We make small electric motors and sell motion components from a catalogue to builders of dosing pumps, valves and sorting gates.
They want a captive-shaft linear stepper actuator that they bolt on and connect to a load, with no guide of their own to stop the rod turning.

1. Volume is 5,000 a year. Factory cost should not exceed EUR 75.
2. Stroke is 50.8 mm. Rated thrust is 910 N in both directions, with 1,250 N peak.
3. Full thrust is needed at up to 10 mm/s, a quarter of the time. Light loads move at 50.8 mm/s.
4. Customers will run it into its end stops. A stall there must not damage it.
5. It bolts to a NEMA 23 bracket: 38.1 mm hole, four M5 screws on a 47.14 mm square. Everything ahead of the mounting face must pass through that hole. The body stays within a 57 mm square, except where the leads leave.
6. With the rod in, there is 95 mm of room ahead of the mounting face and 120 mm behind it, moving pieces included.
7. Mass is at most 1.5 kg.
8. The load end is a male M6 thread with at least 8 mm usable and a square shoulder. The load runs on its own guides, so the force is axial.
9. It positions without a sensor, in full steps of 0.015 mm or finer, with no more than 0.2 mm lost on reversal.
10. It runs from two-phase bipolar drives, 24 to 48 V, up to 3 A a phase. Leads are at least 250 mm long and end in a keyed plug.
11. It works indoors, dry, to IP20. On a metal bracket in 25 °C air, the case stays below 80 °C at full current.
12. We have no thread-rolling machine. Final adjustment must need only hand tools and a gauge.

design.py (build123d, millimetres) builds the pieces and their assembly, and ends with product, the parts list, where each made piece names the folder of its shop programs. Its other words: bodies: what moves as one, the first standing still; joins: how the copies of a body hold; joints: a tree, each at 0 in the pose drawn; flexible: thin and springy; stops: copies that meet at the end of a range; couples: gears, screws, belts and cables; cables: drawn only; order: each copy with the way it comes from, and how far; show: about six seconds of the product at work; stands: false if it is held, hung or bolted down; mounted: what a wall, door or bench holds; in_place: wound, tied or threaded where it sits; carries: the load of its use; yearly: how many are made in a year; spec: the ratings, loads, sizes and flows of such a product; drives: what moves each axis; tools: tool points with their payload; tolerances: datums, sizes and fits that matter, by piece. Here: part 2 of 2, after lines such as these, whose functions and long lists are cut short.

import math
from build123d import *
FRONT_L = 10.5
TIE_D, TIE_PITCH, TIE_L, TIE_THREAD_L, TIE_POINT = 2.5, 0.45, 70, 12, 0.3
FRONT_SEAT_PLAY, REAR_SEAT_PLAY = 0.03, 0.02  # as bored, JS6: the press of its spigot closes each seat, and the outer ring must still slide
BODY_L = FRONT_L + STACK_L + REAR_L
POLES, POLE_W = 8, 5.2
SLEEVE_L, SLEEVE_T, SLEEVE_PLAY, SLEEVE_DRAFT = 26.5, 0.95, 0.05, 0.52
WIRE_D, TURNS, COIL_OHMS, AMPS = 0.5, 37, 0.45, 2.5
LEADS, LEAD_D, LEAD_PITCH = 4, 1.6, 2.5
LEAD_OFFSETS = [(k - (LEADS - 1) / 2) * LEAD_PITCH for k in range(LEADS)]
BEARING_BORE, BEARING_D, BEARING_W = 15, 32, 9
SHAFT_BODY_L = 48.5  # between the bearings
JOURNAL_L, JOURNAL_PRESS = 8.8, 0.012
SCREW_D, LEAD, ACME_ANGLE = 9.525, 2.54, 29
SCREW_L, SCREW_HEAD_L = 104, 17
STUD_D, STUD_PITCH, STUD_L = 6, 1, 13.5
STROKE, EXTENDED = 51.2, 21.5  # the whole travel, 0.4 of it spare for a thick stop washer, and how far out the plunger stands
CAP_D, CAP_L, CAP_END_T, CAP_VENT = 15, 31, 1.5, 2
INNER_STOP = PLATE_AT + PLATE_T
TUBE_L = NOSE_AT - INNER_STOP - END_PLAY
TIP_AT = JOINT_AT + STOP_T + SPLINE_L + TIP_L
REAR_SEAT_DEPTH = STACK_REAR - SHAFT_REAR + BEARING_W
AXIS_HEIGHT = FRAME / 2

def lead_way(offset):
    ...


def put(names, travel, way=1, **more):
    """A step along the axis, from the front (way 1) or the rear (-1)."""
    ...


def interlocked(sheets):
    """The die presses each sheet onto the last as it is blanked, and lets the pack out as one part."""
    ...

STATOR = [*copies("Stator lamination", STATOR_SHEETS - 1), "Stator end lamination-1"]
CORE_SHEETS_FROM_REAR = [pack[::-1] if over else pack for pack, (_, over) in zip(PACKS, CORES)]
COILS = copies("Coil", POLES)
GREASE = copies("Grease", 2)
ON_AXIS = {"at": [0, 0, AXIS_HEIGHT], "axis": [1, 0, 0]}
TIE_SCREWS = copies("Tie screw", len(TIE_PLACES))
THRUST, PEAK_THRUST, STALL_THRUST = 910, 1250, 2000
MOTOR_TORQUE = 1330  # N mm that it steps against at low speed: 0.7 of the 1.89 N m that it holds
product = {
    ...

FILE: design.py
    # Supply: the host machine's fused bipolar chopper, 24 to 48 V DC, 2.5 A a phase into 1.8 ohm, halved at rest; the host's stop button cuts that supply.
    # At full current in still air of 25 C the winding (class F) settles at about 85 C and the case at 70 C on a metal bracket; with none, at 110 and 100 C.
    # Phase A: plug 1 (black) - board - coils 1, 3, 5, 7 in series, alternately reversed - board - plug 2 (green).
    # Phase B: plug 3 (red) - board - coils 2, 4, 6, 8 likewise - board - plug 4 (blue). Leads are AWG 22 for 125 C, 320 long.
    # It runs open loop: no brake, encoder, sensor or fan.
    "cables": [{"d": LEAD_D, "finish": f"{colour} plastic", "through": lead_way(offset)}
               for colour, offset in zip(("black", "green", "red", "blue"), LEAD_OFFSETS[::-1])],
    "order": [
        {"put": ["Rear bell-1"]},
        {"group": "stack", "steps": interlocked(STATOR)},  # then it is baked, its bore honed to 36 H6 and its outside painted
        {"group": "stator", "steps": [
            {"put": ["@stack"]},
            put("Insulator-1", SLEEVE_L + 2, -1),
            put("Insulator-2", SLEEVE_L + 2),
            {"put": COILS, "in_place": "wound"},
            put("Junction board-1", 5, -1),  # it comes with its leads soldered in and clipped; the coil ends are soldered, then varnish is trickled into coils and sleeves and cured
            {"put": ["Grommet-1"], "from": [0, 1, 0], "travel": 10}]},  # slid up the soldered leads
        put("@stator", 12),
        *[{"group": f"core {k + 1}", "steps": interlocked(pack)} for k, pack in enumerate(CORE_SHEETS_FROM_REAR)],
        {"group": "rotor", "steps": [
            {"put": ["Rotor shaft-1"]},
            put("Drive nut-1", SHAFT_BODY_L),  # it is moulded in place
            # A pin of the gripper finds each core's witness hole. Once bonded, the teeth are ground true to the journals.
            *[put(name, SHAFT_BODY_L + JOURNAL_L) for name in ("@core 1", "Ring magnet-1", "@core 2", "@core 3", "Ring magnet-2", "@core 4")],
            put(["Bearing inner ring-1", "Bearing outer ring-1"], 12, -1),
            put(["Bearing inner ring-2", "Bearing outer ring-2"], 12)]},
        put("@rotor", BODY_L),
        put("Thrust plate-1", 5),
        put("Wave washer-1", 5),
        put("Front bell-1", 15),
        put(TIE_SCREWS, TIE_L + 5),  # then the rotor is magnetised in the closed motor
        {"put": GREASE, "in_place": "poured"},  # thread and spline are wiped with it too
        {"group": "rod", "steps": [
            {"put": ["Plunger-1"]},
            put("Stop washer-1", STUD_L + 2, -1),
            put("Lead screw-1", STUD_L + 2, -1)]},
        put("@rod", SCREW_L, lead=LEAD, at=ON_AXIS["at"]),
        {"group": "guide", "steps": [
            {"put": ["Guide tube-1"]},
            put("Spline bush-1", TUBE_L, -1),  # it is moulded in place
            put("Lock collar-1", 20, -1)]},
        put("@guide", TIP_AT - INNER_STOP + 2),  # a spanner in the nose's slots holds the setting while the collar is tightened
        put("Rear cap-1", CAP_L, -1),
        {"put": ["Plug-1"], "from": [0, 0, 1], "travel": 10},  # the leads' crimped contacts click into it
    ],
    "show": [
        {"move": {"stroke": STROKE - EXTENDED}, "seconds": 1.8},
        {"move": {"stroke": -EXTENDED}, "seconds": 2.8},
        {"move": {"stroke": 0}, "seconds": 1.4},
    ],
    "carries": [{"on": ["Plunger-1"], "newtons": THRUST, "way": [-1, 0, 0]}],
    "stands": False,
    "mounted": ["Front bell-1"],
    "tolerances": {"Front bell": {"features": [{"at": [(BEARING_D + FRONT_SEAT_PLAY) / 2, 0, -FRONT_L], "size": "JS6"}]},
                   "Rear bell": {"features": [{"at": [(BEARING_D + REAR_SEAT_PLAY) / 2, 0, -REAR_SEAT_DEPTH / 2], "size": "JS6"}]}},
    "spec": {"grams": 1225,
             "volts": 48, "watts": round(POLES * COIL_OHMS * AMPS ** 2), "ip": 20,  # the watts are the cold windings' heat at full current; hot, 29
             "work": [{"drive": "rotor", "by": "motor", "out": "stroke", "travel": STROKE, "newtons": THRUST, "rated": MOTOR_TORQUE}],
             "loads": [{"on": "Plunger-1", "newtons": THRUST, "way": [1, 0, 0], "at": [TIP_AT, 0, AXIS_HEIGHT]}, {"joint": "stroke", "newtons": STALL_THRUST}],
             "mates": [["Front bell-1", "NEMA 23"], ["Plunger-1", "M6"]]},
}
